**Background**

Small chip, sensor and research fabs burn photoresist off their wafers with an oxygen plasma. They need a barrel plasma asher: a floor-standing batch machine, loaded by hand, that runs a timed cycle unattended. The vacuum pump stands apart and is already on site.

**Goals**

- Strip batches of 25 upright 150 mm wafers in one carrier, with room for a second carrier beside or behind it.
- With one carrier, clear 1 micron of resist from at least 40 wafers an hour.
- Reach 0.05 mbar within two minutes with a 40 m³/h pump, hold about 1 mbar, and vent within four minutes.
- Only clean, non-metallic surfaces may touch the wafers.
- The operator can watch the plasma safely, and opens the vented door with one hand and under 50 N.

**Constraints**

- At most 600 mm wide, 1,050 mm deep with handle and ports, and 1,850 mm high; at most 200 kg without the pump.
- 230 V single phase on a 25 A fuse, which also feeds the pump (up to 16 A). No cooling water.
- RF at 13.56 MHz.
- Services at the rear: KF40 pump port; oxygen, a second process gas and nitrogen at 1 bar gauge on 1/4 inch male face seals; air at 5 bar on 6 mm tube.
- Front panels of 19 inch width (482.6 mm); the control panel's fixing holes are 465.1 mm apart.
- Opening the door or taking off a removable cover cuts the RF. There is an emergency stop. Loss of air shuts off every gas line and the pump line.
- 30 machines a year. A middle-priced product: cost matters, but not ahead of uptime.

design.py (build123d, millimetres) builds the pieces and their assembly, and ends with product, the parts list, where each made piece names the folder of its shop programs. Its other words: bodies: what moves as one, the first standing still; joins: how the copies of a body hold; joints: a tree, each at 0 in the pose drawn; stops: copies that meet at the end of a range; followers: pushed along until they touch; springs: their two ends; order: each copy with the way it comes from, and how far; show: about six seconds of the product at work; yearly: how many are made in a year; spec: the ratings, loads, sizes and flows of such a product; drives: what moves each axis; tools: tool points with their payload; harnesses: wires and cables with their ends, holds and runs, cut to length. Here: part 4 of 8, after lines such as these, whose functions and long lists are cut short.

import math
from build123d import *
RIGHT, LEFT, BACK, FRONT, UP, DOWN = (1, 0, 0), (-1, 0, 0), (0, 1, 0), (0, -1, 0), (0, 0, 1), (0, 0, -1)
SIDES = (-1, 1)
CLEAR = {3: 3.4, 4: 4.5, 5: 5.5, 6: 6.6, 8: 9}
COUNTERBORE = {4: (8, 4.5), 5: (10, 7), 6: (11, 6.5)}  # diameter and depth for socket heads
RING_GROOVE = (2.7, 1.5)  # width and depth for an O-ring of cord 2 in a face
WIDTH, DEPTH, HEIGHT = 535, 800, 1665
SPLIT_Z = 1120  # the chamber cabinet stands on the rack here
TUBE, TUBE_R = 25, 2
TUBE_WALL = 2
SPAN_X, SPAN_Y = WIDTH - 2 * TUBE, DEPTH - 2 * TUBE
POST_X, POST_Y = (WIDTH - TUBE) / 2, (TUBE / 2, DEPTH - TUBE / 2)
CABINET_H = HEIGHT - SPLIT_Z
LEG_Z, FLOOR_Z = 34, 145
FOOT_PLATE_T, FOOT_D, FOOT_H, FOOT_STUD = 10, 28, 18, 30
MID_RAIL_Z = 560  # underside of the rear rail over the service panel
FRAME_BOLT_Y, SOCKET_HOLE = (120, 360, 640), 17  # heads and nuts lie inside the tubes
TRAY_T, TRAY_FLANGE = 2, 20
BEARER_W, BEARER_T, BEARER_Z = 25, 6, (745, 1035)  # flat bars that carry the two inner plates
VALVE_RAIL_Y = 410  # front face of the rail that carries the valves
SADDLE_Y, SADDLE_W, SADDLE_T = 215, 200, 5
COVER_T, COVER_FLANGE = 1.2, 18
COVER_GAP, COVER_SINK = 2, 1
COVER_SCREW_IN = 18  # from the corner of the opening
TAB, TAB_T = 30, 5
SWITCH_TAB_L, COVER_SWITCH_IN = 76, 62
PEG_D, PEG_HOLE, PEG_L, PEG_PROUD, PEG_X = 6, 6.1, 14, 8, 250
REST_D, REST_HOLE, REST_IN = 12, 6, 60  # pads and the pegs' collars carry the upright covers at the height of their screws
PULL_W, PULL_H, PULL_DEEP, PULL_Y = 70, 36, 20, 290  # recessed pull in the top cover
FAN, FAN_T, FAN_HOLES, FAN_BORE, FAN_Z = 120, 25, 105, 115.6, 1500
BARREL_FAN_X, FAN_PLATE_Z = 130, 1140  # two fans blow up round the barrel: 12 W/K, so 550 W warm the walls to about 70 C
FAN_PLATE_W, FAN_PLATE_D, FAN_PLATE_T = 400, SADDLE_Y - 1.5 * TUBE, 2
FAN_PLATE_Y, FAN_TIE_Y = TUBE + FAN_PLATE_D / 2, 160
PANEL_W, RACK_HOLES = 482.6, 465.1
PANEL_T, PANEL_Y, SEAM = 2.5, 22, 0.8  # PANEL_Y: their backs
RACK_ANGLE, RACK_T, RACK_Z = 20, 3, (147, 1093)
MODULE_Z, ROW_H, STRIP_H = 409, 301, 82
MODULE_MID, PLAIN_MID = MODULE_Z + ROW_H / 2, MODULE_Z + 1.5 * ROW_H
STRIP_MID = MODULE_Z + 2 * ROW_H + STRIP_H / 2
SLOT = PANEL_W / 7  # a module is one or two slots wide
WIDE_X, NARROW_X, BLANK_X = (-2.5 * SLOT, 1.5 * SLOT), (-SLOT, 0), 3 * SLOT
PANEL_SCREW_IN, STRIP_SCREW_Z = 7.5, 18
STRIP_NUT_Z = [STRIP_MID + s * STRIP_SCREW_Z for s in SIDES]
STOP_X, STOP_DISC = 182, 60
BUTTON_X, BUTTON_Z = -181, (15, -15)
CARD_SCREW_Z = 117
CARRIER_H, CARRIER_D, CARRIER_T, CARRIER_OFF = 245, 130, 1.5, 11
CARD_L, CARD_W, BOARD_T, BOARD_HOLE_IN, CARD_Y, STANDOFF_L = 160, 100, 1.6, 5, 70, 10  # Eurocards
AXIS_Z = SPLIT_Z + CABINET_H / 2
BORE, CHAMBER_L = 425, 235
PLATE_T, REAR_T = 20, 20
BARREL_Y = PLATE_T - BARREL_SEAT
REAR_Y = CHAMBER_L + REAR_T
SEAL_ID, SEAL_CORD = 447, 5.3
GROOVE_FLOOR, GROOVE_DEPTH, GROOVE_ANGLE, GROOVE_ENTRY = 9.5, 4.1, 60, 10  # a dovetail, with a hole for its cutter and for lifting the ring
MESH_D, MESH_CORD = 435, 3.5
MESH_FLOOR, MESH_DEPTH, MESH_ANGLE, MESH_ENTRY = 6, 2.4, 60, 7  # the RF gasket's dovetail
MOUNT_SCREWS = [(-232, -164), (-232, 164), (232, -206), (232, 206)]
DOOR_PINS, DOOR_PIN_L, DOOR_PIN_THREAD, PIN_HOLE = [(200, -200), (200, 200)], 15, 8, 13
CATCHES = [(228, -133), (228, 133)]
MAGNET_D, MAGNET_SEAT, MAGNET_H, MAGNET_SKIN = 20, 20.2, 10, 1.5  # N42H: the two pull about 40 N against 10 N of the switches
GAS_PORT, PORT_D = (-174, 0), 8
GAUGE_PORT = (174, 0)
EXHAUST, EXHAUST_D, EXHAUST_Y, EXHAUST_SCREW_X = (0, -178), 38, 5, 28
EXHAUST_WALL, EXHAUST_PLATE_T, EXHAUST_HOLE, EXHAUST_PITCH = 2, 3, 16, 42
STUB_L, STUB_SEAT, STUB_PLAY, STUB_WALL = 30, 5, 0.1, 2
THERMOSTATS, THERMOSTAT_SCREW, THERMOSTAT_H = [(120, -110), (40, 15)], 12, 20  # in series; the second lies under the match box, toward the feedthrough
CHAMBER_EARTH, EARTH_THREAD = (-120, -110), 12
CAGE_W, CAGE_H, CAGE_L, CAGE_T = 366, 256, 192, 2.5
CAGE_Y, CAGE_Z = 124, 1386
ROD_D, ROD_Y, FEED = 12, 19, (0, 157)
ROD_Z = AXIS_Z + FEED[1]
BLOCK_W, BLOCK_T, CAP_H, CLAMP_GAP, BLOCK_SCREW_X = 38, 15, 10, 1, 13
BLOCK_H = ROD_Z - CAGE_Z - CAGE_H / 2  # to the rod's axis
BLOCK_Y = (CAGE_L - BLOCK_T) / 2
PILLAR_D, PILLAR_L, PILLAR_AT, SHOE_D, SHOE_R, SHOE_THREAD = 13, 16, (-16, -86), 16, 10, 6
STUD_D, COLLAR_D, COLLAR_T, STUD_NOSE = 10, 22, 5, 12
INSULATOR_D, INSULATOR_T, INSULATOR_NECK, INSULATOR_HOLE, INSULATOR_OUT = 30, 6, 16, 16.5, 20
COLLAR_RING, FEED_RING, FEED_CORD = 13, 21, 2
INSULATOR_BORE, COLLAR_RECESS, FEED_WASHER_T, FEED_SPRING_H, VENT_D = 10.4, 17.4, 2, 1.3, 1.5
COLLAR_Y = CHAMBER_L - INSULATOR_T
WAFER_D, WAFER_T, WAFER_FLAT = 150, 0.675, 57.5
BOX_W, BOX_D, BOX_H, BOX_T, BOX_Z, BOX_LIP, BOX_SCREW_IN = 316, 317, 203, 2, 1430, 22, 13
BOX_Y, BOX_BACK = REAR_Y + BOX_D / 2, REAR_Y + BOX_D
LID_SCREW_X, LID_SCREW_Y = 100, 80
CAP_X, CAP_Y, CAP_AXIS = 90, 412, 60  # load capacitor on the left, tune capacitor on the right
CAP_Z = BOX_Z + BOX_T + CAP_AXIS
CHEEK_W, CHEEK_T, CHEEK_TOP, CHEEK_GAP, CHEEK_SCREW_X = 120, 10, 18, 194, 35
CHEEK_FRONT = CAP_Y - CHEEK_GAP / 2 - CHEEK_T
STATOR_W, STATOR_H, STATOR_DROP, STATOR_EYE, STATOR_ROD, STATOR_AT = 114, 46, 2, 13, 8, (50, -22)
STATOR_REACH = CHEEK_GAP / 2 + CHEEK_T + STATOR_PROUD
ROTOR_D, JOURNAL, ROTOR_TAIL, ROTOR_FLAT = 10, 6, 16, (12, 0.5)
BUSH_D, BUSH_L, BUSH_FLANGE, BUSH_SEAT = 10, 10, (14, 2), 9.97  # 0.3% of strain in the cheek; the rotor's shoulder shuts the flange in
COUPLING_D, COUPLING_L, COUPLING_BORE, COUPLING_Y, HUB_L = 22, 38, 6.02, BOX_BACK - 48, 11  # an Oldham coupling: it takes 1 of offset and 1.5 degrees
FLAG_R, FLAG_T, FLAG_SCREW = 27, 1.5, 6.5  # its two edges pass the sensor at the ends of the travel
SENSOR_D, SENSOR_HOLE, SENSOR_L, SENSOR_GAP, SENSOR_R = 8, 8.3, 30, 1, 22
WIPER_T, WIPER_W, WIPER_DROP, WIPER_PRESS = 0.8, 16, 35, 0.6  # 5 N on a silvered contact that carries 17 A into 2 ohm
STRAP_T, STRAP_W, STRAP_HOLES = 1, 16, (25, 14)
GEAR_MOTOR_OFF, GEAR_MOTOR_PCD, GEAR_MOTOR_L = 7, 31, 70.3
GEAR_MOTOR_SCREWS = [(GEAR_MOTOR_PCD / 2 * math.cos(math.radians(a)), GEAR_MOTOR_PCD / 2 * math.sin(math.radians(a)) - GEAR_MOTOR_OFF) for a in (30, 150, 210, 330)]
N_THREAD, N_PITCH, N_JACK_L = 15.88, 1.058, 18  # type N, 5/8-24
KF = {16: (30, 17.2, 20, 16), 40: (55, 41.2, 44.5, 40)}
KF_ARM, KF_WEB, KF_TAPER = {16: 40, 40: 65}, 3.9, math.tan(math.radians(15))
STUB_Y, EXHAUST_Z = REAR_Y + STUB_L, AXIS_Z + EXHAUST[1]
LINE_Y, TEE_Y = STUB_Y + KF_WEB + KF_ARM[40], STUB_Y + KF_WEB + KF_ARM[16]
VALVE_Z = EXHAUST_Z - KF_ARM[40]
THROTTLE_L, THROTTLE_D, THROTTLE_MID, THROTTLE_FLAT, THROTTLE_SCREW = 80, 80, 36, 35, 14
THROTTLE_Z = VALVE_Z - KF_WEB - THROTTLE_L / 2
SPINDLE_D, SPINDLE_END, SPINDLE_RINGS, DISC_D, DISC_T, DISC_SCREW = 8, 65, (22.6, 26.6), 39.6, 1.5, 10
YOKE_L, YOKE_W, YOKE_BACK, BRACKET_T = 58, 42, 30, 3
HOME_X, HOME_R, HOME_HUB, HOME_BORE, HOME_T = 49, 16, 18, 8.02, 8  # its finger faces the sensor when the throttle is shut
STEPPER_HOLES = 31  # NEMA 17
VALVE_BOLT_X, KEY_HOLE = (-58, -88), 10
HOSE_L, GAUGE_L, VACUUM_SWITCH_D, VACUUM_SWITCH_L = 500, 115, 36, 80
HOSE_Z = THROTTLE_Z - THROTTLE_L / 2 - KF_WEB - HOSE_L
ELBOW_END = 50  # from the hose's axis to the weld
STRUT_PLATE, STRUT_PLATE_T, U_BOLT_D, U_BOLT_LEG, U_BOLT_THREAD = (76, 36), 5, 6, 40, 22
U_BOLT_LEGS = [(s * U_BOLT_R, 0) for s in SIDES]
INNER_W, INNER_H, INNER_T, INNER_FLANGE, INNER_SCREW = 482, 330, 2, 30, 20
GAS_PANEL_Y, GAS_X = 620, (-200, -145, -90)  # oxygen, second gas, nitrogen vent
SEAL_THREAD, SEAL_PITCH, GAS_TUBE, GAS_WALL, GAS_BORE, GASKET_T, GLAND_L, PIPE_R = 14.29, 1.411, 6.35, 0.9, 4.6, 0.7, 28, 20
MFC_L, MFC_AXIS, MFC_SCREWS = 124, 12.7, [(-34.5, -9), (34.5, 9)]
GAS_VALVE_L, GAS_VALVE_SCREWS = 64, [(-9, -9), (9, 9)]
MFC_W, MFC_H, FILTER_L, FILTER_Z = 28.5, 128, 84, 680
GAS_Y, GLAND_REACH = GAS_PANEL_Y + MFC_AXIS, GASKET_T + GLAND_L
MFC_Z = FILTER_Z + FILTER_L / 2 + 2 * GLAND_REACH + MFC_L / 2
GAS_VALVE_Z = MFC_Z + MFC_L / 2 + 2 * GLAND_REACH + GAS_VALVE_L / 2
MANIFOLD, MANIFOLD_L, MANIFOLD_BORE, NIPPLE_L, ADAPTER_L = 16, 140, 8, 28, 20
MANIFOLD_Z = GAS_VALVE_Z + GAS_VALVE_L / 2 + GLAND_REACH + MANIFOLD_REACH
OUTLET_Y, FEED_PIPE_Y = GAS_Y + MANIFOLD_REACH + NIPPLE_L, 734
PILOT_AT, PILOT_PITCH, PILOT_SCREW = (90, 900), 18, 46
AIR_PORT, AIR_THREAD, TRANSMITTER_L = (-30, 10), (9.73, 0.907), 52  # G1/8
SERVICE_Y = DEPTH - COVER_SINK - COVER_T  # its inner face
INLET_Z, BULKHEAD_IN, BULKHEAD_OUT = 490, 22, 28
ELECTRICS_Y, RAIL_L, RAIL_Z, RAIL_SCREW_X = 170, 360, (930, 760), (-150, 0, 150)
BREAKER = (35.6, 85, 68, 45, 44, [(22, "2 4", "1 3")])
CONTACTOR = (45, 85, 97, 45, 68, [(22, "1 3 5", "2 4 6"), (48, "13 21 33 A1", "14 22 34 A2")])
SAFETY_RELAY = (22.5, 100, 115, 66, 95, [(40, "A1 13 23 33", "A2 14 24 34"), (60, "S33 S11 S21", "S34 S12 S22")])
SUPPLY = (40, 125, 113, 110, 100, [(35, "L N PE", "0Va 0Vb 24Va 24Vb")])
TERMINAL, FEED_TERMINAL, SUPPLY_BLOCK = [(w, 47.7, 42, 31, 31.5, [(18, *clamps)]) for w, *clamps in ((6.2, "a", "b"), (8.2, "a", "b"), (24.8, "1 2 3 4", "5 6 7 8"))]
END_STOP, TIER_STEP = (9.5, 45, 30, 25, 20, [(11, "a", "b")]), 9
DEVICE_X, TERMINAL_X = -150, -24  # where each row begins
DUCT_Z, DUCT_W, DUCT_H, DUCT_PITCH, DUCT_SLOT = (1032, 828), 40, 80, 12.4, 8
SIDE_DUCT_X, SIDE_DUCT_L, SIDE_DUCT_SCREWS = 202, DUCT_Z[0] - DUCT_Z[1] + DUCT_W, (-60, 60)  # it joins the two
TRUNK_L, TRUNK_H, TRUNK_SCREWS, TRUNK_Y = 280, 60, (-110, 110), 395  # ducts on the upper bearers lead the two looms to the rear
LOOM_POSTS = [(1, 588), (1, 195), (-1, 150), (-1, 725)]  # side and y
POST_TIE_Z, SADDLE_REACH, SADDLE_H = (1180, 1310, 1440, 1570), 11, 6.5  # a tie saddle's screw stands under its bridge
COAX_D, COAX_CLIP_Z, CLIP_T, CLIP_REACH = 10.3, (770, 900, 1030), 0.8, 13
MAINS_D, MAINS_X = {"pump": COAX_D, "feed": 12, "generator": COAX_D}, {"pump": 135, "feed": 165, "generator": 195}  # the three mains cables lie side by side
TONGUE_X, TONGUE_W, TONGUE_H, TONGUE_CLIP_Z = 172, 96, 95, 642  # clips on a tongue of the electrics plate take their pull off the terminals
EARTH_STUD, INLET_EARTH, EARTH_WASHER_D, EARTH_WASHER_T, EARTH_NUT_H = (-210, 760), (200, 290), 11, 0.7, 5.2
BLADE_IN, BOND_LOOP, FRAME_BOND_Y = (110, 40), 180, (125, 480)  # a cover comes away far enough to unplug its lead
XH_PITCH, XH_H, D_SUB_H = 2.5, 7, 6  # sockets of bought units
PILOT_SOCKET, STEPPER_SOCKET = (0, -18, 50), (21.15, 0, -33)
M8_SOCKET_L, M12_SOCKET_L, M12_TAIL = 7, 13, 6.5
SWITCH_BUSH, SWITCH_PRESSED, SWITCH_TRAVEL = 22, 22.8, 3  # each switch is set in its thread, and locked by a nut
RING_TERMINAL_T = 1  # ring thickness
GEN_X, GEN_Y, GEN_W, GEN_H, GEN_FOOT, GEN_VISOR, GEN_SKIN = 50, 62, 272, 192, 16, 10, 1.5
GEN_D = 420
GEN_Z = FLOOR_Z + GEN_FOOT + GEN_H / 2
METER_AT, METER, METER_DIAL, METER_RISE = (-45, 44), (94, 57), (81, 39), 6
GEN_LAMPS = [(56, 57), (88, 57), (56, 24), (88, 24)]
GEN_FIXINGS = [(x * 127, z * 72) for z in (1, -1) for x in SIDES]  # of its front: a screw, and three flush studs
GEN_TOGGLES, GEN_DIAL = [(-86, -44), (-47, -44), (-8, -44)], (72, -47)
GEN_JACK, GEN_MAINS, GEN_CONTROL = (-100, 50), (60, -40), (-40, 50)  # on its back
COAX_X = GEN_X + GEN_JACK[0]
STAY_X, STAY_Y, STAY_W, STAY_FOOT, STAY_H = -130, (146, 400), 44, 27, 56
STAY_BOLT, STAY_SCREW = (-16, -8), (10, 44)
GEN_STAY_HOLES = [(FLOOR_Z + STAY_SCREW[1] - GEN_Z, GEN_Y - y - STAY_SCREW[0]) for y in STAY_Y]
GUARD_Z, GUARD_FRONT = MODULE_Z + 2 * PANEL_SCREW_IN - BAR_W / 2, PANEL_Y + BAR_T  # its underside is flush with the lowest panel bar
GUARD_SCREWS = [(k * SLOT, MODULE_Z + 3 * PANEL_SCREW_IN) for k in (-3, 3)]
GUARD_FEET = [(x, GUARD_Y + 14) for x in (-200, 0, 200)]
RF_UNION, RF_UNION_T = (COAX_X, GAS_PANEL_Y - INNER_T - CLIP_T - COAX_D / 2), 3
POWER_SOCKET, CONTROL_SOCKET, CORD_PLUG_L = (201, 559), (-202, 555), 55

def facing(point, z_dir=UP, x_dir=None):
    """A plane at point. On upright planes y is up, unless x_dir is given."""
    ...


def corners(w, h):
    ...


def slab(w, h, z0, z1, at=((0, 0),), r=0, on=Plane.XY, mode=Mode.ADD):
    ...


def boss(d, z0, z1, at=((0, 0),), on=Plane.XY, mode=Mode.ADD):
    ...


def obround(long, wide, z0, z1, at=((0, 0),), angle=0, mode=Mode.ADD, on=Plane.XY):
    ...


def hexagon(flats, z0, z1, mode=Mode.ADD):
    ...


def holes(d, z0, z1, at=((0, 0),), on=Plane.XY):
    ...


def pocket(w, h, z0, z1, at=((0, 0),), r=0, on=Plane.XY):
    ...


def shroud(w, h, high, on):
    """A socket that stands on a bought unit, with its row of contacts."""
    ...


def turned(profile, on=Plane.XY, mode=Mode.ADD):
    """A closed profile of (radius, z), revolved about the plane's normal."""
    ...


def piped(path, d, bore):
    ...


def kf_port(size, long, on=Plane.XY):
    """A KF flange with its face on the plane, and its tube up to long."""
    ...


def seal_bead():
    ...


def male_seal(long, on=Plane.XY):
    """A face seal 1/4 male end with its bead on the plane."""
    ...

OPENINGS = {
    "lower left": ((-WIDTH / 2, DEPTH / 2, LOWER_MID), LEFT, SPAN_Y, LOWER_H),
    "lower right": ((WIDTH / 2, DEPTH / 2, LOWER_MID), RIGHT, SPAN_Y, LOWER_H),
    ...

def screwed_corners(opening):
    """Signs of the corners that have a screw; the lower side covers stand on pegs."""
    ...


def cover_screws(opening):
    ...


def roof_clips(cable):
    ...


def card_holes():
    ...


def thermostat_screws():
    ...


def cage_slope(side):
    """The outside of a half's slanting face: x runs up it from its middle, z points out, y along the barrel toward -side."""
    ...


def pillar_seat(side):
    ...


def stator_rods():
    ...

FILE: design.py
def make_cable_clip(d):
    """Its screw stands at the origin; the cable runs along y."""
    eye = [(-CLIP_REACH, d / 2 + CLIP_T)]
    with BuildPart() as clip:
        slab(CLIP_REACH + 6, 12, 0, 2 * CLIP_T, [(3 - CLIP_REACH / 2, 0)])
        boss(d + 2 * CLIP_T, -6, 6, eye, Plane.XZ)
        holes(d, -6, 6, eye, Plane.XZ)
        holes(CLEAR[4], 0, 2 * CLIP_T)
    return clip.part

# Bought units: RF. The generator's front panel lies on z = 0 and its case runs back along -z.

def make_generator_case():
    with BuildPart() as case:
        slab(GEN_W - 2 * GEN_SKIN, GEN_H - GEN_SKIN, -GEN_D, 0, [(0, -GEN_SKIN / 2)])
        holes(5, -GEN_W / 2, 12 - GEN_W / 2, GEN_STAY_HOLES, Plane.YZ)
        holes(6, -0.3, 0, GEN_FIXINGS[1:])
        slab(48, 28, -GEN_D - 12, -GEN_D, [GEN_MAINS], r=3)
        slab(40, 15, -GEN_D - 12, -GEN_D, [GEN_CONTROL], r=3)
        pocket(29, 21, -GEN_D - 12, 8 - GEN_D, [GEN_MAINS], r=3)  # IEC 60320 C20
        slab(5, 2, -GEN_D - 10, 8 - GEN_D, [(GEN_MAINS[0] + x, GEN_MAINS[1] + y) for x, y in ((-6.5, -4), (6.5, -4), (0, 4))])
        pocket(26, 9, -GEN_D - 12, D_SUB_H - GEN_D - 12, [GEN_CONTROL], r=2)  # D-sub 15
        pocket(100, 4, -GEN_D, 2 - GEN_D, [(-55, -70 + 9 * k) for k in range(10)])  # air outlet
    return case.part


def make_generator_hood():
    with BuildPart() as hood:
        with BuildSketch(Plane.YZ):
            Polygon((-GEN_H / 2, -GEN_D), (GEN_H / 2, -GEN_D), (GEN_H / 2, GEN_VISOR), (-GEN_H / 2, 0), align=None)
        extrude(amount=GEN_W / 2, both=True)
        fillet(hood.edges().filter_by(Axis.Z).group_by(Axis.Y)[-1], GEN_SKIN)
        pocket(GEN_W - 2 * GEN_SKIN, GEN_H, -GEN_D, GEN_VISOR, [(0, -GEN_SKIN)])
        holes(CLEAR[5], -GEN_W / 2, 0, GEN_STAY_HOLES, Plane.YZ)
    return hood.part


def make_generator_strap():
    with BuildPart() as strap:
        slab(18, 240, 3, 6, r=2)
    return strap.part


def make_generator_strap_end():
    with BuildPart() as end:
        slab(22, 30, 0, 8, r=3)
        fillet(end.edges().group_by(Axis.Z)[-1], 2)
    return end.part


def make_dome(d, high):
    """A lamp's lens, or the head of a screw in a bought unit."""
    with BuildPart() as dome:
        boss(d, 0, high)
        fillet(dome.edges().sort_by(Axis.Z)[-1], 0.7 * min(high, d / 2))
    return dome.part


def make_meter_bezel():
    with BuildPart() as bezel:
        slab(*METER, 0, 4, r=1)
        pocket(*METER_DIAL, 1, 4, [(0, METER_RISE)])
    return bezel.part


def make_meter_dial():
    with BuildPart() as dial:
        slab(*METER_DIAL, 1, 2, [(0, METER_RISE)])
        with BuildSketch(Plane.XY.offset(2)):
            with Locations((0, -50)):
                with PolarLocations(63, 25, 58, 64, endpoint=True):
                    Rectangle(3, 0.4)
                with PolarLocations(64.5, 7, 58, 64, endpoint=True):
                    Rectangle(6, 0.6)
        extrude(amount=-0.3, mode=Mode.SUBTRACT)
    return dial.part


def make_meter_needle():
    with BuildPart() as needle:
        obround(30, 0.7, 2, 2.4, [(-25, -1.5)], 128)
    return needle.part


def make_toggle(d):
    with BuildPart() as toggle:
        hexagon(1.3 * d, 0, 2)
        boss(d, 2, 0.7 * d)
        turned([(0, 0), (0.17 * d, 0), (0.24 * d, 1.4 * d), (0.15 * d, 1.55 * d), (0, 1.55 * d)], Plane((0, 0, 0.4 * d), RIGHT, (0, -0.3, 1)))
    return toggle.part


def make_power_dial():
    with BuildPart() as dial:
        turned([(0, 0), (23, 0), (23, 7), (19, 12), (3.05, 12), (3.05, 4), (0, 4)])
        with BuildSketch(Plane.XY.offset(12)):
            with PolarLocations(17.3, 20):
                Rectangle(2.4, 0.4)
        extrude(amount=-0.3, mode=Mode.SUBTRACT)
    return dial.part


def make_power_knob():
    with BuildPart() as knob:
        boss(30, 12.2, 26)
        fillet(knob.edges().sort_by(Axis.Z)[-1], 1.5)
        boss(6, 4, 12.2)
    return knob.part


def make_n_jack(flanged=True):
    with BuildPart() as jack:
        boss(N_THREAD, 0, N_JACK_L)
        holes(8.2, N_JACK_L - 9, N_JACK_L)
        boss(3, 0, N_JACK_L - 4)
        if flanged:
            hexagon(19, -3, 0)
            boss(3, -8, -3)
    return jack.part


def make_n_union():
    with BuildPart() as union:
        add(make_n_jack(flanged=False))
        hexagon(19, -RF_UNION_T / 2, 0)
        mirror(about=Plane.XY.offset(-RF_UNION_T / 2))
    return union.part


def make_n_plug():
    """It seats on the jack's mouth at z = 0."""
    with BuildPart() as plug:
        turned([(N_THREAD / 2, -8), (10, -8), (10, 10), (7, 12), (7, 28), (0, 28), (0, 0), (N_THREAD / 2, 0)])
    return plug.part


def make_pillar(d, long):
    """A ceramic pillar or doorknob capacitor, M4 in both ends."""
    with BuildPart() as pillar:
        boss(d, 0, long)
        fillet(pillar.edges().filter_by(GeomType.CIRCLE), d / 16)
        holes(4, 0, 7)
        holes(4, long - 7, long)
    return pillar.part


def make_rotor_bush():
    with BuildPart() as bush:
        boss(BUSH_FLANGE[0], 0, BUSH_FLANGE[1])
        boss(BUSH_D, BUSH_FLANGE[1] - BUSH_L, 0)
        holes(JOURNAL, -BUSH_L, BUSH_L)
    return bush.part


def make_gear_motor():
    middle = [(0, -GEAR_MOTOR_OFF)]
    with BuildPart() as motor:
        boss(37, -26.5, 0, middle)
        boss(34.5, -57.3, -26.5, middle)
        boss(32, -GEAR_MOTOR_L, -57.3, middle)  # encoder, with a six-way socket in its back
        boss(12, 0, 6)
        holes(JOURNAL + 0.06, -5, 6)
        holes(3, -4, 0, GEAR_MOTOR_SCREWS)
    return motor.part


def make_motor_shaft(d, long, flat):
    with BuildPart() as shaft:
        boss(d, -5, long)
        pocket(d, 1, long - flat, long, [(0, d / 2)])
    return shaft.part


def make_inductive_sensor():
    """Its face lies on z = 0."""
    with BuildPart() as sensor:
        boss(SENSOR_D, 0, SENSOR_L)
        boss(6.5, SENSOR_L, SENSOR_L + M8_SOCKET_L)
    return sensor.part


def make_wafer():
    with BuildPart() as wafer:
        boss(WAFER_D, -WAFER_T / 2, WAFER_T / 2)
        pocket(WAFER_D, 20, -WAFER_T, WAFER_T, [(0, math.sqrt(WAFER_D**2 - WAFER_FLAT**2) / 2 + 10)])
    return wafer.part


# Bought units: vacuum

def make_stepper():
    with BuildPart() as motor:
        slab(42.3, 42.3, -40, 0)
        chamfer(motor.edges().filter_by(Axis.Z), 4)
        boss(22, 0, 2)
        holes(5.06, -5, 2)
        holes(3, -4.5, 0, corners(STEPPER_HOLES, STEPPER_HOLES))
        shroud(4 * XH_PITCH + 4, 7.4, XH_H, facing(STEPPER_SOCKET, RIGHT))  # JST XH 4
    return motor.part


def make_beam_coupling():
    with BuildPart() as coupling:
        boss(19, 0, 25)
        holes(5, 0, 25)
        holes(SPINDLE_D, 0, 12.5)
        holes(4, 0, 10, [(4, 0), (21, 0)], Plane.ZX)
    return coupling.part


def make_centring_ring(size):
    with BuildPart() as ring:
        boss(KF[size][1] - 0.2, -4, 4)
        boss(KF[size][1] + 0.8, -KF_WEB / 2, KF_WEB / 2)
        holes(KF[size][3], -4, 4)
    return ring.part


def make_kf_clamp_half(size):
    """The hinge eye lies at -x, the lug for the swing bolt at +x."""
    rim, bore = KF[size][0] / 2, KF[size][2] / 2 + 1.25
    outside = rim + 7.5
    groove = [(r, KF_WEB / 2 + 3 + KF_TAPER * (rim - r)) for r in (bore, rim + 2)]
    with BuildPart() as half:
        boss(2 * outside, -8, 8)
        slab(22, 18, -8, 8, [(outside + 3, 0)])
        slab(4 * outside, outside, -8, 8, [(0, outside / 2 + 1)], mode=Mode.INTERSECT)
        slab(12, 5, 0, 8, [(-outside - 1, 3.5)])
        boss(12, 0, 8, [(-outside - 6.5, 0)])
        holes(2 * bore, -8, 8)
        turned(groove + [(r, -z) for r, z in groove[::-1]], mode=Mode.SUBTRACT)
        pocket(10, 20, -2.5, 2.5, [(outside + 10.5, 0)])
    return half.part


def make_kf_clamp_bolt():
    with BuildPart() as bolt:
        boss(5, -9, 25)
        boss(10, -13, -9)
        boss(11, 9, 17)
        slab(3, 26, 13, 23)  # wing nut
    return bolt.part


def make_bellows_hose():
    tube, bore = KF[40][2] / 2, KF[40][3] / 2
    folds = [(r, 34 + 9 * k + z) for k in range(48) for r, z in ((tube, 1.5), (25.5, 3), (25.5, 6), (tube, 7.5))]
    with BuildPart() as hose:
        kf_port(40, STUB_L)
        turned([(bore, STUB_L), (tube, STUB_L), *folds, (tube, HOSE_L - STUB_L), (bore, HOSE_L - STUB_L)])
        kf_port(40, STUB_L, facing((0, 0, HOSE_L), DOWN))
    return hose.part


def make_elbow():
    arm, neck = KF_ARM[40], 15
    with BuildPart() as elbow:
        with BuildLine(mode=Mode.PRIVATE) as path:
            FilletPolyline((ELBOW_END, 0), (0, 0), (0, arm - neck), radius=40)
        piped(path.wire(), *KF[40][2:])
        kf_port(40, neck, facing((0, arm, 0), FRONT))
    return elbow.part


def make_u_bolt():
    """The pipe's axis runs along y through the origin."""
    with BuildPart() as bolt:
        with BuildSketch():
            with Locations(U_BOLT_LEGS[1]):
                Circle(U_BOLT_D / 2)
        revolve(axis=Axis.Y, revolution_arc=180)
        boss(U_BOLT_D, 0, U_BOLT_LEG, U_BOLT_LEGS)
    return bolt.part


def make_tee():
    arm, (tube, bore) = KF_ARM[16], KF[16][2:]
    with BuildPart() as tee:
        boss(tube, 10 - arm, arm - 10)
        boss(tube - 0.2, 0, arm - 10, on=Plane.YZ)
        holes(bore, -arm, arm)
        holes(bore - 0.2, 0, arm, on=Plane.YZ)
        for point, way in (((0, 0, -arm), UP), ((0, 0, arm), DOWN), ((arm, 0, 0), LEFT)):
            kf_port(16, 10, facing(point, way))
    return tee.part


def make_gauge(d, long):
    with BuildPart() as gauge:
        kf_port(16, STUB_L)
        boss(d, STUB_L, long - D_SUB_H)
        shroud(0.56 * d, 13, D_SUB_H, Plane.XY.offset(long - D_SUB_H))
    return gauge.part


def make_gas_flange():
    with BuildPart() as flange:
        kf_port(16, 10)
        boss(KF[16][2], 10, 13)
        boss(GAS_TUBE, 13, ADAPTER_L)
        holes(GAS_BORE, 0, ADAPTER_L)
    return flange.part


# Bought units: gas and air. Gas runs along x through the controllers.

def make_gland():
    with BuildPart() as gland:
        turned(seal_bead() + [(6.1, 0.4), (6.1, 5), (4.2, 5), (4.2, 9), (GAS_TUBE / 2, 10), (GAS_TUBE / 2, GLAND_L), (GAS_BORE / 2, GLAND_L)])
    return gland.part


def make_gland_nut():
    with BuildPart() as nut:
        hexagon(19.05, -12.4, 8.2)
        holes(SEAL_THREAD, -12.4, 5)
        holes(8.75, 5, 8.2)
    return nut.part


def make_mfc_block():
    body = 80
    with BuildPart() as block:
        slab(body, MFC_W, 0, 2 * MFC_AXIS + 4)
        for s, way in zip(SIDES, (RIGHT, LEFT)):
            male_seal((MFC_L - body) / 2, facing((s * MFC_L / 2, 0, MFC_AXIS), way))
        holes(GAS_BORE, -body / 2, body / 2, [(0, MFC_AXIS)], Plane.YZ)
        holes(4, 0, 6, MFC_SCREWS)
    return block.part


def make_mfc_case():
    with BuildPart() as case:
        slab(78, MFC_W - 1, 2 * MFC_AXIS + 4, MFC_H - 6)
        fillet(case.edges().filter_by(Axis.Y).group_by(Axis.Z)[-1], 4)
        slab(31, 12.5, MFC_H - 6, MFC_H)  # plug
    return case.part


def make_gas_filter():
    with BuildPart() as can:
        boss(21, -23, 23)
        for s, way in zip(SIDES, (UP, DOWN)):
            male_seal(FILTER_L / 2 - 23, facing((0, 0, s * FILTER_L / 2), way))
        holes(GAS_BORE, -23, 23)
    return can.part


def make_gas_bulkhead():
    with BuildPart() as bulkhead:
        male_seal(BULKHEAD_OUT, facing((0, 0, BULKHEAD_OUT), DOWN))
        hexagon(19.05, -8, 0)
        boss(GAS_TUBE, -BULKHEAD_IN, -8)
        holes(GAS_BORE, -BULKHEAD_IN, 0)
    return bulkhead.part


def make_outlet_nipple():
    with BuildPart() as nipple:
        male_seal(16, facing((0, 0, NIPPLE_L), DOWN))
        hexagon(15.9, NIPPLE_L - 22, NIPPLE_L - 16)
        boss(GAS_TUBE, 0, NIPPLE_L - 22)
        holes(GAS_BORE, 0, NIPPLE_L - 16)
    return nipple.part


def pilot_stations():
    return [((k - 1.5) * PILOT_PITCH, 0) for k in range(4)]


def make_pilot_base():
    with BuildPart() as base:
        slab(2 * PILOT_SCREW + 12, 40, 0, 20, r=2)
        holes(CLEAR[4], 0, 20, [(s * PILOT_SCREW, 0) for s in SIDES])
        for d, z0, z1, ports in ((4, -20, -32, [(x, 10) for x, _ in pilot_stations()]), (6, 20, 32, [(0, 10)])):  # push-in outlets above, supply below
            boss(d + 6, z0, z1, ports, Plane.XZ)
            holes(d, z0, z1, ports, Plane.XZ)
        holes(AIR_THREAD[0], 10, 20, [AIR_PORT], Plane.XZ)
    return base.part


def make_pilot_solenoid():
    with BuildPart() as solenoid:
        slab(15, 36, 20, 62, r=2)
        boss(8, 0, M8_SOCKET_L, on=facing(PILOT_SOCKET, FRONT))  # M8 socket
    return solenoid.part


def make_air_fitting():
    with BuildPart() as fitting:
        boss(5, -4, 0)
        hexagon(10, 0, 6)
        boss(9.5, 6, 17)
        holes(4, 5, 17)
        holes(2.5, -4, 5)
    return fitting.part


def make_air_transmitter():
    with BuildPart() as transmitter:
        boss(AIR_THREAD[0], -8, 0)
        hexagon(17, 0, 8)
        boss(16, 8, TRANSMITTER_L - 12)
        boss(8, 8, TRANSMITTER_L)  # M8 socket
    return transmitter.part


# Where the copies stand

def at(x, y, z, z_dir=UP, x_dir=None):
    return Location(facing((x, y, z), z_dir, x_dir))


def on_axis(y, places=((0, 0),), z_dir=FRONT, x_dir=None):
    """Places on a plane across the chamber."""
    return [at(x, y, AXIS_Z + z, z_dir, x_dir) for x, z in places]


def in_opening(name, x=0, y=0, sink=COVER_SINK):
    point, way = OPENINGS[name][:2]
    return at(*point, way) * Pos(x, y, -sink)


def on_service(place, out=COVER_T, z_dir=BACK):
    return [at(place[0], SERVICE_Y + out, place[1], z_dir)]


def on_guard(place, z_dir=DOWN):
    """Under the guard's roof, or on it."""
    return [at(*place, GUARD_Z + COVER_T * (z_dir == UP), z_dir)]


def on_post(k, z):
    side, y = LOOM_POSTS[k - 1]
    return at(side * INNER_W / 2, y, z, (-side, 0, 0), UP)


def on_generator(places=((0, 0),)):
    return [at(GEN_X + x, GEN_Y, GEN_Z + z, FRONT) for x, z in places]


def in_gas_valves(*heights, places=((0, 0),)):
    return [at(x, GAS_PANEL_Y + z, GAS_VALVE_Z, BACK, DOWN) * Pos(*place) for x in GAS_X for z in heights for place in places]


def in_valve(z=0, places=((0, 0),), z_dir=UP):
    """Places in the angle valve, whose side port looks to the chamber."""
    return [at(0, LINE_Y, VALVE_Z, UP, FRONT) * at(x, y, z, z_dir) for x, y in places]


def in_a_row(start, devices):
    return [start + sum(d[0] for d in devices[:k]) + devices[k][0] / 2 for k in range(len(devices))]


TAB_SINK = COVER_SINK + COVER_FLANGE + TAB_T
INTERLOCKED = [name for name in OPENINGS if name != "service"]
RESTED = {"service": "Cross rail-3", "lower rear": "Cross rail-5", "upper left": "Cabinet sill-1", "upper right": "Cabinet sill-2", "upper rear": "Cabinet cross rail-3"}
TURNS = {(1, 1): 0, (-1, 1): 90, (-1, -1): 180, (1, -1): 270}
COVER_SWITCHES = [in_opening(n, OPENINGS[n][2] / 2 - COVER_SWITCH_IN, OPENINGS[n][3] / 2 - COVER_SCREW_IN, COVER_SINK + COVER_T + SWITCH_PRESSED) for n in INTERLOCKED]
DOOR_SWITCHES = on_axis(DOOR_PIN_L + SWITCH_PRESSED, DOOR_PINS, FRONT, UP)
FACE_Y = PANEL_Y - PANEL_T
CARD_X = sorted(WIDE_X + NARROW_X)  # match, gas interface, controller, vacuum
CARRIERS = [at(x - CARRIER_OFF, PANEL_Y, MODULE_MID, RIGHT) for x in CARD_X]
CARDS = [c * Pos(CARD_Y, 0, STANDOFF_L) for c in CARRIERS]
STOP = at(STOP_X, FACE_Y - 0.5, STRIP_MID, FRONT)
BUTTONS = [at(BUTTON_X, FACE_Y, STRIP_MID + z, FRONT) for z in BUTTON_Z]
STAYS = [at(STAY_X, y, FLOOR_Z) for y in STAY_Y]
GEN_TOP, GEN_BACK = GEN_Z + GEN_H / 2, GEN_Y + GEN_D
CAGE = at(0, CAGE_Y, CAGE_Z - CAGE_H / 2)
PILLARS = [CAGE * Location(cage_slope(s)) * Pos(*pillar_seat(s)) for s in SIDES]
HANGER_SCREWS = [(x, CAGE_Y + y) for x, y in corners(2 * BLOCK_SCREW_X, 2 * BLOCK_Y)]
CAPS = [at(s * CAP_X, CAP_Y, CAP_Z, FRONT) for s in SIDES]
MOTORS = [at(s * CAP_X, BOX_BACK, CAP_Z, FRONT) for s in SIDES]
FLAGS = [at(s * CAP_X, COUPLING_Y + COUPLING_L, CAP_Z, BACK) for s in SIDES]
HUBS = [at(s * CAP_X, COUPLING_Y + y, CAP_Z, way) for s in SIDES for y, way in ((0, BACK), (COUPLING_L, FRONT))]
STATOR_ENDS = [at(s * CAP_X + x, CAP_Y + k * STATOR_REACH + STRAP_T * (k > 0 and s < 0 < x), CAP_Z + z, (0, k, 0)) for s in SIDES for k in SIDES for x, z in stator_rods()]
WIPER_ENDS = [at(s * CAP_X, CHEEK_FRONT + CHEEK_T, CAP_Z - WIPER_DROP, BACK) for s in SIDES]
LID_SCREWS = [at(x, BOX_Y + y, BOX_Z + BOX_H + BOX_T) for x, y in corners(2 * LID_SCREW_X, BOX_D - 2 * BOX_SCREW_IN)] + [
    at(s * (BOX_W / 2 + BOX_T), BOX_Y + k * LID_SCREW_Y, BOX_Z + BOX_SCREW_IN, (s, 0, 0)) for s in SIDES for k in SIDES]
BACK_SCREWS = [at(s * LID_SCREW_X, BOX_BACK, BOX_Z + BOX_SCREW_IN, BACK) for s in SIDES]
OVER = Rot(180, 0, 0)
LUG_Z = CAP_Z + STATOR_AT[1]
SPINDLE = at(0, LINE_Y, THROTTLE_Z, RIGHT)
STEPPER_X = THROTTLE_FLAT + YOKE_L
STEPPER_AT = at(STEPPER_X, LINE_Y, THROTTLE_Z, LEFT)
BEAM_X = SPINDLE_END - 10.5
BRACKET_SEATS = [at(-THROTTLE_FLAT - BRACKET_T, LINE_Y + s * THROTTLE_SCREW, THROTTLE_Z, LEFT) for s in SIDES] + [at(x, VALVE_RAIL_Y - BRACKET_T, THROTTLE_Z, FRONT) for x in VALVE_BOLT_X]
FLAG_SENSOR_Y = COUPLING_Y + COUPLING_L + FLAG_T + SENSOR_GAP
# A sensor's face, how far behind it the wall begins, and how thick that is
SENSORS = [(at(s * CAP_X, FLAG_SENSOR_Y, CAP_Z + SENSOR_R, BACK, UP), BOX_BACK - BOX_T - FLAG_SENSOR_Y, BOX_T) for s in SIDES] + [
    (at(HOME_X, LINE_Y - HOME_R - SENSOR_GAP, THROTTLE_Z, FRONT, UP), YOKE_BACK - BRACKET_T - HOME_R - SENSOR_GAP, BRACKET_T)]
KF40_JOINTS = [at(0, STUB_Y + KF_WEB / 2, EXHAUST_Z, BACK, RIGHT), at(0, LINE_Y, VALVE_Z - KF_WEB / 2, DOWN), at(0, LINE_Y, HOSE_Z + HOSE_L + KF_WEB / 2, DOWN, FRONT),
               at(0, LINE_Y, HOSE_Z - KF_WEB / 2, DOWN, FRONT)]
KF16_JOINTS = on_axis(STUB_Y + KF_WEB / 2, [GAS_PORT, GAUGE_PORT], BACK, DOWN) + on_axis(TEE_Y + KF_ARM[16] + KF_WEB / 2, [GAUGE_PORT], BACK, DOWN) + [
    at(GAUGE_PORT[0], TEE_Y, AXIS_Z - KF_ARM[16] - KF_WEB / 2, DOWN, LEFT)]
# Male face seals, looking out of the part: filters 1 to 6, flow controllers 7 to 10, valves 11 to 16 (inlets first), manifold 17
FACE_SEALS = [at(x, GAS_Y, z + s * long / 2, (0, 0, s)) for z, long, lines in ((FILTER_Z, FILTER_L, GAS_X), (MFC_Z, MFC_L, GAS_X[:2]), (GAS_VALVE_Z, GAS_VALVE_L, GAS_X))
              for s in SIDES for x in lines] + [at(GAS_PORT[0], OUTLET_Y, MANIFOLD_Z, BACK)]
MFCS = [at(x, GAS_PANEL_Y, MFC_Z, BACK, UP) for x in GAS_X[:2]]
PILOT = at(PILOT_AT[0], GAS_PANEL_Y, PILOT_AT[1], BACK)
FANS = [at(0, SERVICE_Y, FAN_Z, FRONT)] + [at(s * BARREL_FAN_X, FAN_PLATE_Y, FAN_PLATE_Z, DOWN, (-s, 0, 0)) for s in SIDES]
EARTH_FACES = [at(EARTH_STUD[0], ELECTRICS_Y, EARTH_STUD[1], FRONT)] + on_service(INLET_EARTH, 0, FRONT)
# Blades on the seven covers, on their switch tabs, on a bearer, and on both sides of the joint between the frames
EARTH_BLADES = [*[in_opening(n, OPENINGS[n][2] / 2 - by, OPENINGS[n][3] / 2 - COVER_SCREW_IN, COVER_SINK + sink) * Rot(0, 0, -90) * face
                  for by, sink, face in zip(BLADE_IN, (COVER_T, COVER_FLANGE), (OVER, Pos())) for n in INTERLOCKED],
                at(-INNER_W / 2, FRAME_BOND_Y[0], BEARER_Z[0], RIGHT, DOWN), *[at(-SPAN_X / 2, FRAME_BOND_Y[1], SPLIT_Z + s * TUBE / 2, RIGHT, BACK) for s in SIDES]]
EARTH_SEATS = [p * Pos(0, 0, k * (EARTH_WASHER_T + EARTH_NUT_H + RING_TERMINAL_T) - RING_TERMINAL_T) for p in EARTH_FACES for k in (1, 2)]  # the first nut holds the stud
RING_TERMINALS = [p * Rot(0, 0, 90 * s) for p, s in zip(EARTH_SEATS, 2 * SIDES)] + on_axis(REAR_Y + EARTH_WASHER_T, [CHAMBER_EARTH], BACK, LEFT)
RAILS = [at(0, ELECTRICS_Y, z, FRONT) for z in RAIL_Z]
DUCTS = [at(0, ELECTRICS_Y, z, FRONT) for z in DUCT_Z]
SIDE_DUCT = at(SIDE_DUCT_X, ELECTRICS_Y, RAIL_Z[0], FRONT, UP)
RAIL_SEATS = [(p * Pos(x, 0), t) for places, t, screws in ((RAILS, 1, RAIL_SCREW_X), (DUCTS, 2, RAIL_SCREW_X), ([SIDE_DUCT], 2, SIDE_DUCT_SCREWS)) for p in places for x in screws]
TRUNKS = [at(s * INNER_W / 2, TRUNK_Y, BEARER_Z[1], (-s, 0, 0)) for s in SIDES]
COAX_CLIPS = [at(COAX_X + CLIP_REACH, GAS_PANEL_Y - INNER_T, z, FRONT) for z in COAX_CLIP_Z]
MAINS_CLIPS = {name: [at(x + CLIP_REACH, ELECTRICS_Y, TONGUE_CLIP_Z, FRONT), *[on_guard(p, UP)[0] for p in roof_clips(name)]] for name, x in MAINS_X.items()}
CABLE_CLIPS = COAX_CLIPS + MAINS_CLIPS["pump"] + MAINS_CLIPS["generator"]
SADDLES = [(post, z) for post in (1, 2, 3, 4) for z in POST_TIE_Z]
TIE_SADDLES = [on_post(post, z - SADDLE_REACH) for post, z in SADDLES]
RAIL_Y = ELECTRICS_Y - 7.5
ROW_1 = in_a_row(DEVICE_X, [END_STOP, BREAKER, BREAKER, BREAKER, SUPPLY, CONTACTOR, CONTACTOR, SAFETY_RELAY, CONTACTOR, END_STOP])
# From the left: left covers, chamber earth, 0 V, 24 V, SAFE and the pump's contact, right covers; then, behind an earth terminal, pump, feed and generator
TERMINAL_ROW = [*["Terminal"] * 4, "Earth terminal", *["Distribution block"] * 2, *["Terminal"] * 8, "Earth terminal", *["Terminal"] * 2,
                *["Feed terminal"] * 2, "Feed earth terminal", *["Terminal"] * 2, "Earth terminal"]
RAIL_DEVICES = {"Circuit breaker": BREAKER, "Control breaker": BREAKER, "Power supply": SUPPLY, "Contactor": CONTACTOR, "Safety relay": SAFETY_RELAY,
                "Terminal": TERMINAL, "Earth terminal": TERMINAL, "Feed terminal": FEED_TERMINAL, "Feed earth terminal": FEED_TERMINAL, "Distribution block": SUPPLY_BLOCK}
ROW_2 = in_a_row(TERMINAL_X - END_STOP[0], [END_STOP, *[RAIL_DEVICES[name] for name in TERMINAL_ROW], END_STOP])
TERMINALS = {kind: [at(x, RAIL_Y, RAIL_Z[1], FRONT) for x, name in zip(ROW_2[1:], TERMINAL_ROW) if name == kind] for kind in TERMINAL_ROW}

PLACES = {
    # Frames
    "Leg": [at(s * POST_X, y, (LEG_Z + SPLIT_Z) / 2) for y in POST_Y for s in SIDES],
    "Cross rail": [at(0, y, z - TUBE / 2, RIGHT) for y in POST_Y for z in (FLOOR_Z, SPLIT_Z)] + [at(0, POST_Y[1], MID_RAIL_Z + TUBE / 2, RIGHT), at(0, SADDLE_Y, SPLIT_Z + TUBE / 2, RIGHT)],
    "Valve rail": [at(0, VALVE_RAIL_Y + TUBE / 2, SPLIT_Z - TUBE / 2, RIGHT)],
    "Bottom side rail": [at(s * POST_X, DEPTH / 2, FLOOR_Z - TUBE / 2, BACK) for s in SIDES],
    "Top side rail": [at(s * POST_X, DEPTH / 2, SPLIT_Z - TUBE / 2, BACK) for s in SIDES],
    "Cabinet sill": [at(s * POST_X, DEPTH / 2, SPLIT_Z + TUBE / 2, BACK) for s in SIDES],
    "Cabinet side rail": [at(s * POST_X, DEPTH / 2, HEIGHT - TUBE / 2, BACK) for s in SIDES],
    "Cabinet post": [at(s * POST_X, y, AXIS_Z, UP, (s, 0, 0)) for y in POST_Y for s in SIDES],
    "Cabinet cross rail": [at(0, y, AXIS_Z + s * (CABINET_H - TUBE) / 2, RIGHT, (0, 0, s)) for y in POST_Y for s in SIDES],
    "Foot plate": [at(s * POST_X, y, LEG_Z - FOOT_PLATE_T, UP, way) for y, way in zip(POST_Y, (RIGHT, LEFT)) for s in SIDES],  # the ears point to the front and the rear
    "Bearer": [at(s * (INNER_W + BEARER_T) / 2, DEPTH / 2, z, RIGHT) for s in SIDES for z in BEARER_Z],
    "Loom post": [at(s * (INNER_W + BEARER_T) / 2, y, AXIS_Z, (s, 0, 0), UP) for s, y in LOOM_POSTS],
    "Left rack rail": [at(RACK_ANGLE - SPAN_X / 2, PANEL_Y, RACK_Z[0])],
    "Right rack rail": [at(SPAN_X / 2 - RACK_ANGLE, PANEL_Y, RACK_Z[0])],
    "Panel bar": [at(0, PANEL_Y, MODULE_Z + z, FRONT) for z in (2 * PANEL_SCREW_IN, ROW_H, 2 * ROW_H)],
    "Floor tray": [at(0, DEPTH / 2, FLOOR_Z)],
    "Cover peg": [at(x, DEPTH / 2 + y, FLOOR_Z + PEG_PROUD - PEG_L) for x, y in corners(2 * POST_X, 2 * PEG_X)],
    "Cover rest": [Pos(in_opening(n, s * (OPENINGS[n][2] / 2 - REST_IN), -OPENINGS[n][3] / 2, TUBE / 2).position) for n in RESTED for s in SIDES],
    "Corner tab": [in_opening(n, sx * w / 2, sy * h / 2, TAB_SINK) * Rot(0, 0, TURNS[sx, sy]) for n, (_, _, w, h) in OPENINGS.items() for sx, sy in screwed_corners(n) if TURNS[sx, sy] or n == "service"],
    "Switch tab": [in_opening(n, OPENINGS[n][2] / 2, OPENINGS[n][3] / 2, TAB_SINK) for n in INTERLOCKED],
    "Chamber lug": [at(x, PLATE_T, AXIS_Z + z, BACK, (x, 0, 0)) for x, z in MOUNT_SCREWS],
    "Saddle": [at(0, SADDLE_Y, SPLIT_Z + TUBE, FRONT)],

    "Fan plate": [at(0, FAN_PLATE_Y, FAN_PLATE_Z + FAN_PLATE_T)],
    "Foot base": [at(s * POST_X, y, 0) for y in POST_Y for s in SIDES],
    "Foot stud": [at(s * POST_X, y, FOOT_H) for y in POST_Y for s in SIDES],
    "Foot nut": [at(s * POST_X, y, LEG_Z - FOOT_PLATE_T, DOWN) for y in POST_Y for s in SIDES],
    "Frame bolt": [at(s * POST_X, y, SPLIT_Z + TUBE_WALL) for y in FRAME_BOLT_Y for s in SIDES],
    "Frame nut": [at(s * POST_X, y, SPLIT_Z - TUBE_WALL, DOWN) for y in FRAME_BOLT_Y for s in SIDES],
    # Covers
    "Lower side cover": [in_opening("lower left"), in_opening("lower right")],
    "Upper side cover": [in_opening("upper left"), in_opening("upper right")],
    "Top cover": [in_opening("top")],
    "Cover pull": [in_opening("top", 0, PULL_Y)],
    "Lower rear cover": [in_opening("lower rear")],
    "Upper rear cover": [in_opening("upper rear")],
    "Service panel": [in_opening("service")],
    "Cover screw": [in_opening(n, x, y) for n in OPENINGS for x, y in cover_screws(n)],
    "Cover switch": COVER_SWITCHES,
    "Cover switch plunger": COVER_SWITCHES,
    "Cover switch nut": [p * Pos(0, 0, SWITCH_PRESSED + COVER_T - COVER_FLANGE) for p in COVER_SWITCHES],
    "Fan frame": FANS,
    "Fan rotor": FANS,
    "Fan plug": [p * at(FAN / 2, 0, FAN_T / 2, RIGHT) for p in FANS],
    "Fan guard": [p * Pos(0, 0, FAN_T) for p in FANS],
    "Fan screw": [p * at(x, y, -t, DOWN) for p, t in zip(FANS, (COVER_T, FAN_PLATE_T, FAN_PLATE_T)) for x, y in corners(FAN_HOLES, FAN_HOLES)],
    "Fan nut": [p * Pos(x, y, FAN_T + 1.5) for p in FANS for x, y in corners(FAN_HOLES, FAN_HOLES)],
    # Front panels and cards
    "Control strip": [at(0, PANEL_Y, STRIP_MID, FRONT)],
    "Plain panel": [at(0, PANEL_Y, PLAIN_MID, FRONT)],
    "Wide module plate": [at(x, PANEL_Y, MODULE_MID, FRONT) for x in WIDE_X],
    "Narrow module plate": [at(x, PANEL_Y, MODULE_MID, FRONT) for x in NARROW_X],
    "Blank module plate": [at(BLANK_X, PANEL_Y, MODULE_MID, FRONT)],
    "Strip nut": [at(s * RACK_HOLES / 2, PANEL_Y + RACK_T, z, BACK) for s in SIDES for z in STRIP_NUT_Z],
    "Strip screw": [at(x, FACE_Y, STRIP_MID + z, FRONT) for x, z in corners(RACK_HOLES, 2 * STRIP_SCREW_Z)],
    "Panel screw": [at(k * SLOT, FACE_Y, z + s * (ROW_H / 2 - PANEL_SCREW_IN), FRONT) for z, slots in ((MODULE_MID, range(-3, 4)), (PLAIN_MID, (-3, 3))) for k in slots for s in SIDES],
    "Card carrier": CARRIERS,
    "Carrier nut": [at(x, PANEL_Y + CARRIER_T, MODULE_MID + s * CARD_SCREW_Z, BACK) for x in CARD_X for s in SIDES],
    "Carrier screw": [at(x, FACE_Y, MODULE_MID + s * CARD_SCREW_Z, FRONT) for x in CARD_X for s in SIDES],
    "Card standoff": [c * Pos(x, y, -STANDOFF_L) for c in CARDS for x, y in card_holes()],
    "Card screw": [c * Pos(x, y, BOARD_T) for c in CARDS for x, y in card_holes()],
    "Match card": CARDS[:1],
    "Interface card": CARDS[1:2],
    "Controller card": CARDS[2:3],
    "Vacuum card": CARDS[3:],
    "Stop disc": [STOP * Pos(0, 0, -0.5)],
    "Emergency stop body": [STOP],
    "Emergency stop head": [STOP],
    "Emergency stop lock": [STOP],
    "Emergency stop nut": [at(STOP_X, PANEL_Y, STRIP_MID, BACK)],
    "Emergency stop contacts": [STOP],
    "Pump button body": BUTTONS,
    "Pump on cap": BUTTONS[:1],
    "Pump off cap": BUTTONS[1:],
    "Pump button nut": [at(BUTTON_X, PANEL_Y, STRIP_MID + z, BACK) for z in BUTTON_Z],
    # RF generator
    "Generator case": on_generator(),
    "Generator hood": on_generator(),
    "Generator foot": [at(GEN_X + x, GEN_Y + GEN_D / 2 + y, FLOOR_Z) for x, y in corners(GEN_W - 44, GEN_D - 60)],
    "Generator strap": [at(GEN_X, GEN_Y + GEN_D / 2 - 10, GEN_TOP)],
    "Generator strap end": [at(GEN_X, GEN_Y + GEN_D / 2 - 10 + s * 135, GEN_TOP) for s in SIDES],
    "Generator screw head": on_generator(GEN_FIXINGS[:1]) + [at(GEN_X + s * GEN_W / 2, y, GEN_Z + z, (s, 0, 0)) for s in SIDES for y in (GEN_Y + 28, GEN_BACK - 28) for z in (-76, -4, 68)],
    "Generator meter": on_generator([METER_AT]),
    "Generator meter dial": on_generator([METER_AT]),
    "Generator meter needle": on_generator([METER_AT]),
    "Generator lens": on_generator(GEN_LAMPS),
    "Generator toggle": on_generator(GEN_TOGGLES[::2]),
    "Generator meter toggle": on_generator(GEN_TOGGLES[1:2]),
    "Generator dial": on_generator([GEN_DIAL]),
    "Generator dial lock": on_generator([(GEN_DIAL[0] + 17, GEN_DIAL[1] + 19.5)]),
    "Generator knob": on_generator([GEN_DIAL]),
    "Generator jack": [at(GEN_X + GEN_JACK[0], GEN_BACK, GEN_Z + GEN_JACK[1], BACK)],
    "Generator stay": STAYS,
    "Stay spacer": [p * at(0, *STAY_SCREW, RIGHT) for p in STAYS],
    "Stay screw": [p * at(-BRACKET_T, *STAY_SCREW, LEFT) for p in STAYS],
    "Stay bolt": [p * Pos(*STAY_BOLT, BRACKET_T) for p in STAYS],
    "Tray nut": [p * at(*STAY_BOLT, -TRAY_T, DOWN) for p in STAYS],
    "Bay guard": [at(0, GUARD_FRONT, GUARD_Z)],
    "Guard screw": [at(x, GUARD_FRONT + COVER_T, z, BACK) for x, z in GUARD_SCREWS],
    "Guard foot screw": [at(x, y, FLOOR_Z + COVER_T) for x, y in GUARD_FEET],
    "Guard nut": [at(x, y, FLOOR_Z - TRAY_T, DOWN) for x, y in GUARD_FEET],
    "Power socket": on_guard(POWER_SOCKET),
    "Power socket nut": on_guard(POWER_SOCKET, UP),
    "Power plug": on_guard(POWER_SOCKET),
    "Control socket": on_guard(CONTROL_SOCKET),
    "Control socket nut": on_guard(CONTROL_SOCKET, UP),
    "Control plug": on_guard(CONTROL_SOCKET),
    "RF union": [at(*RF_UNION, GUARD_Z)],
    "RF union nut": on_guard(RF_UNION, UP),
    # Chamber
    "Front plate": on_axis(0),
    "Barrel": on_axis(BARREL_Y, z_dir=BACK),
    "Rear plate": on_axis(CHAMBER_L),
    "Exhaust stub": on_axis(STUB_Y, [EXHAUST]),
    "Port stub": on_axis(STUB_Y, [GAS_PORT, GAUGE_PORT]),
    "Door seal": on_axis(GROOVE_DEPTH - SEAL_CORD / 2),
    "RF gasket": on_axis(MESH_DEPTH - MESH_CORD / 2),
    "Chamber screw": on_axis(COUNTERBORE[6][1], MOUNT_SCREWS),
    "Catch magnet": on_axis(MAGNET_SKIN, CATCHES, BACK),
    "Door switch": DOOR_SWITCHES,
    "Door switch plunger": DOOR_SWITCHES,
    "Door switch nut": on_axis(PLATE_T, DOOR_PINS, BACK),
    "Thermostat": on_axis(REAR_Y, THERMOSTATS, BACK),
    "Thermostat screw": on_axis(REAR_Y + 0.6, thermostat_screws(), BACK),
    "Exhaust tube": on_axis(CHAMBER_L - EXHAUST_PLATE_T, [EXHAUST]),
    "Exhaust cap": on_axis(EXHAUST_Y + EXHAUST_PLATE_T, [EXHAUST]),
    "Exhaust flange": on_axis(CHAMBER_L, [EXHAUST]),
    "Exhaust screw": on_axis(CHAMBER_L - EXHAUST_PLATE_T, [(s * EXHAUST_SCREW_X, EXHAUST[1]) for s in SIDES]),
    # Electrode
    "Electrode half": [CAGE, at(0, CAGE_Y, CAGE_Z + CAGE_H / 2, DOWN, LEFT)],
    "Shelf channel": [at(s * (CAGE_W / 2 - CAGE_T), CAGE_Y, CAGE_Z, FRONT, (0, 0, s)) for s in SIDES],
    "Hanger block": [at(0, CAGE_Y + s * BLOCK_Y, ROD_Z - BLOCK_H) for s in SIDES],
    "Hanger cap": [at(0, CAGE_Y + s * BLOCK_Y, ROD_Z + CLAMP_GAP / 2) for s in SIDES],
    "Hanger screw": [at(x, y, ROD_Z - BLOCK_H - CAGE_T, DOWN) for x, y in HANGER_SCREWS],
    "Hanger cap screw": [at(x, y, ROD_Z + CLAMP_GAP / 2 + CAP_H - COUNTERBORE[4][1]) for x, y in HANGER_SCREWS],
    "Electrode rod": on_axis(COLLAR_Y - COLLAR_T, [FEED]),
    "Feedthrough stud": on_axis(COLLAR_Y, [FEED]),
    "Feedthrough bush": on_axis(CHAMBER_L, [FEED]),
    "Feedthrough spacer": on_axis(REAR_Y, [FEED], BACK),
    "Collar seal": on_axis(COLLAR_Y + RING_GROOVE[1] - FEED_CORD / 2, [FEED]),
    "Feedthrough seal": on_axis(CHAMBER_L + RING_GROOVE[1] - FEED_CORD / 2, [FEED]),
    "Feedthrough washer": on_axis(REAR_Y + INSULATOR_OUT, [FEED], BACK),
    "Feedthrough spring": on_axis(REAR_Y + INSULATOR_OUT + FEED_WASHER_T, [FEED], BACK),
    "Feedthrough nut": on_axis(REAR_Y + INSULATOR_OUT + FEED_WASHER_T + FEED_SPRING_H, [FEED], BACK),
    "Ceramic pillar": PILLARS,
    "Pillar shoe": [p * Pos(0, 0, PILLAR_L) for p in PILLARS],
    "Pillar screw": [p * Pos(0, 0, -CAGE_T) * OVER for p in PILLARS],
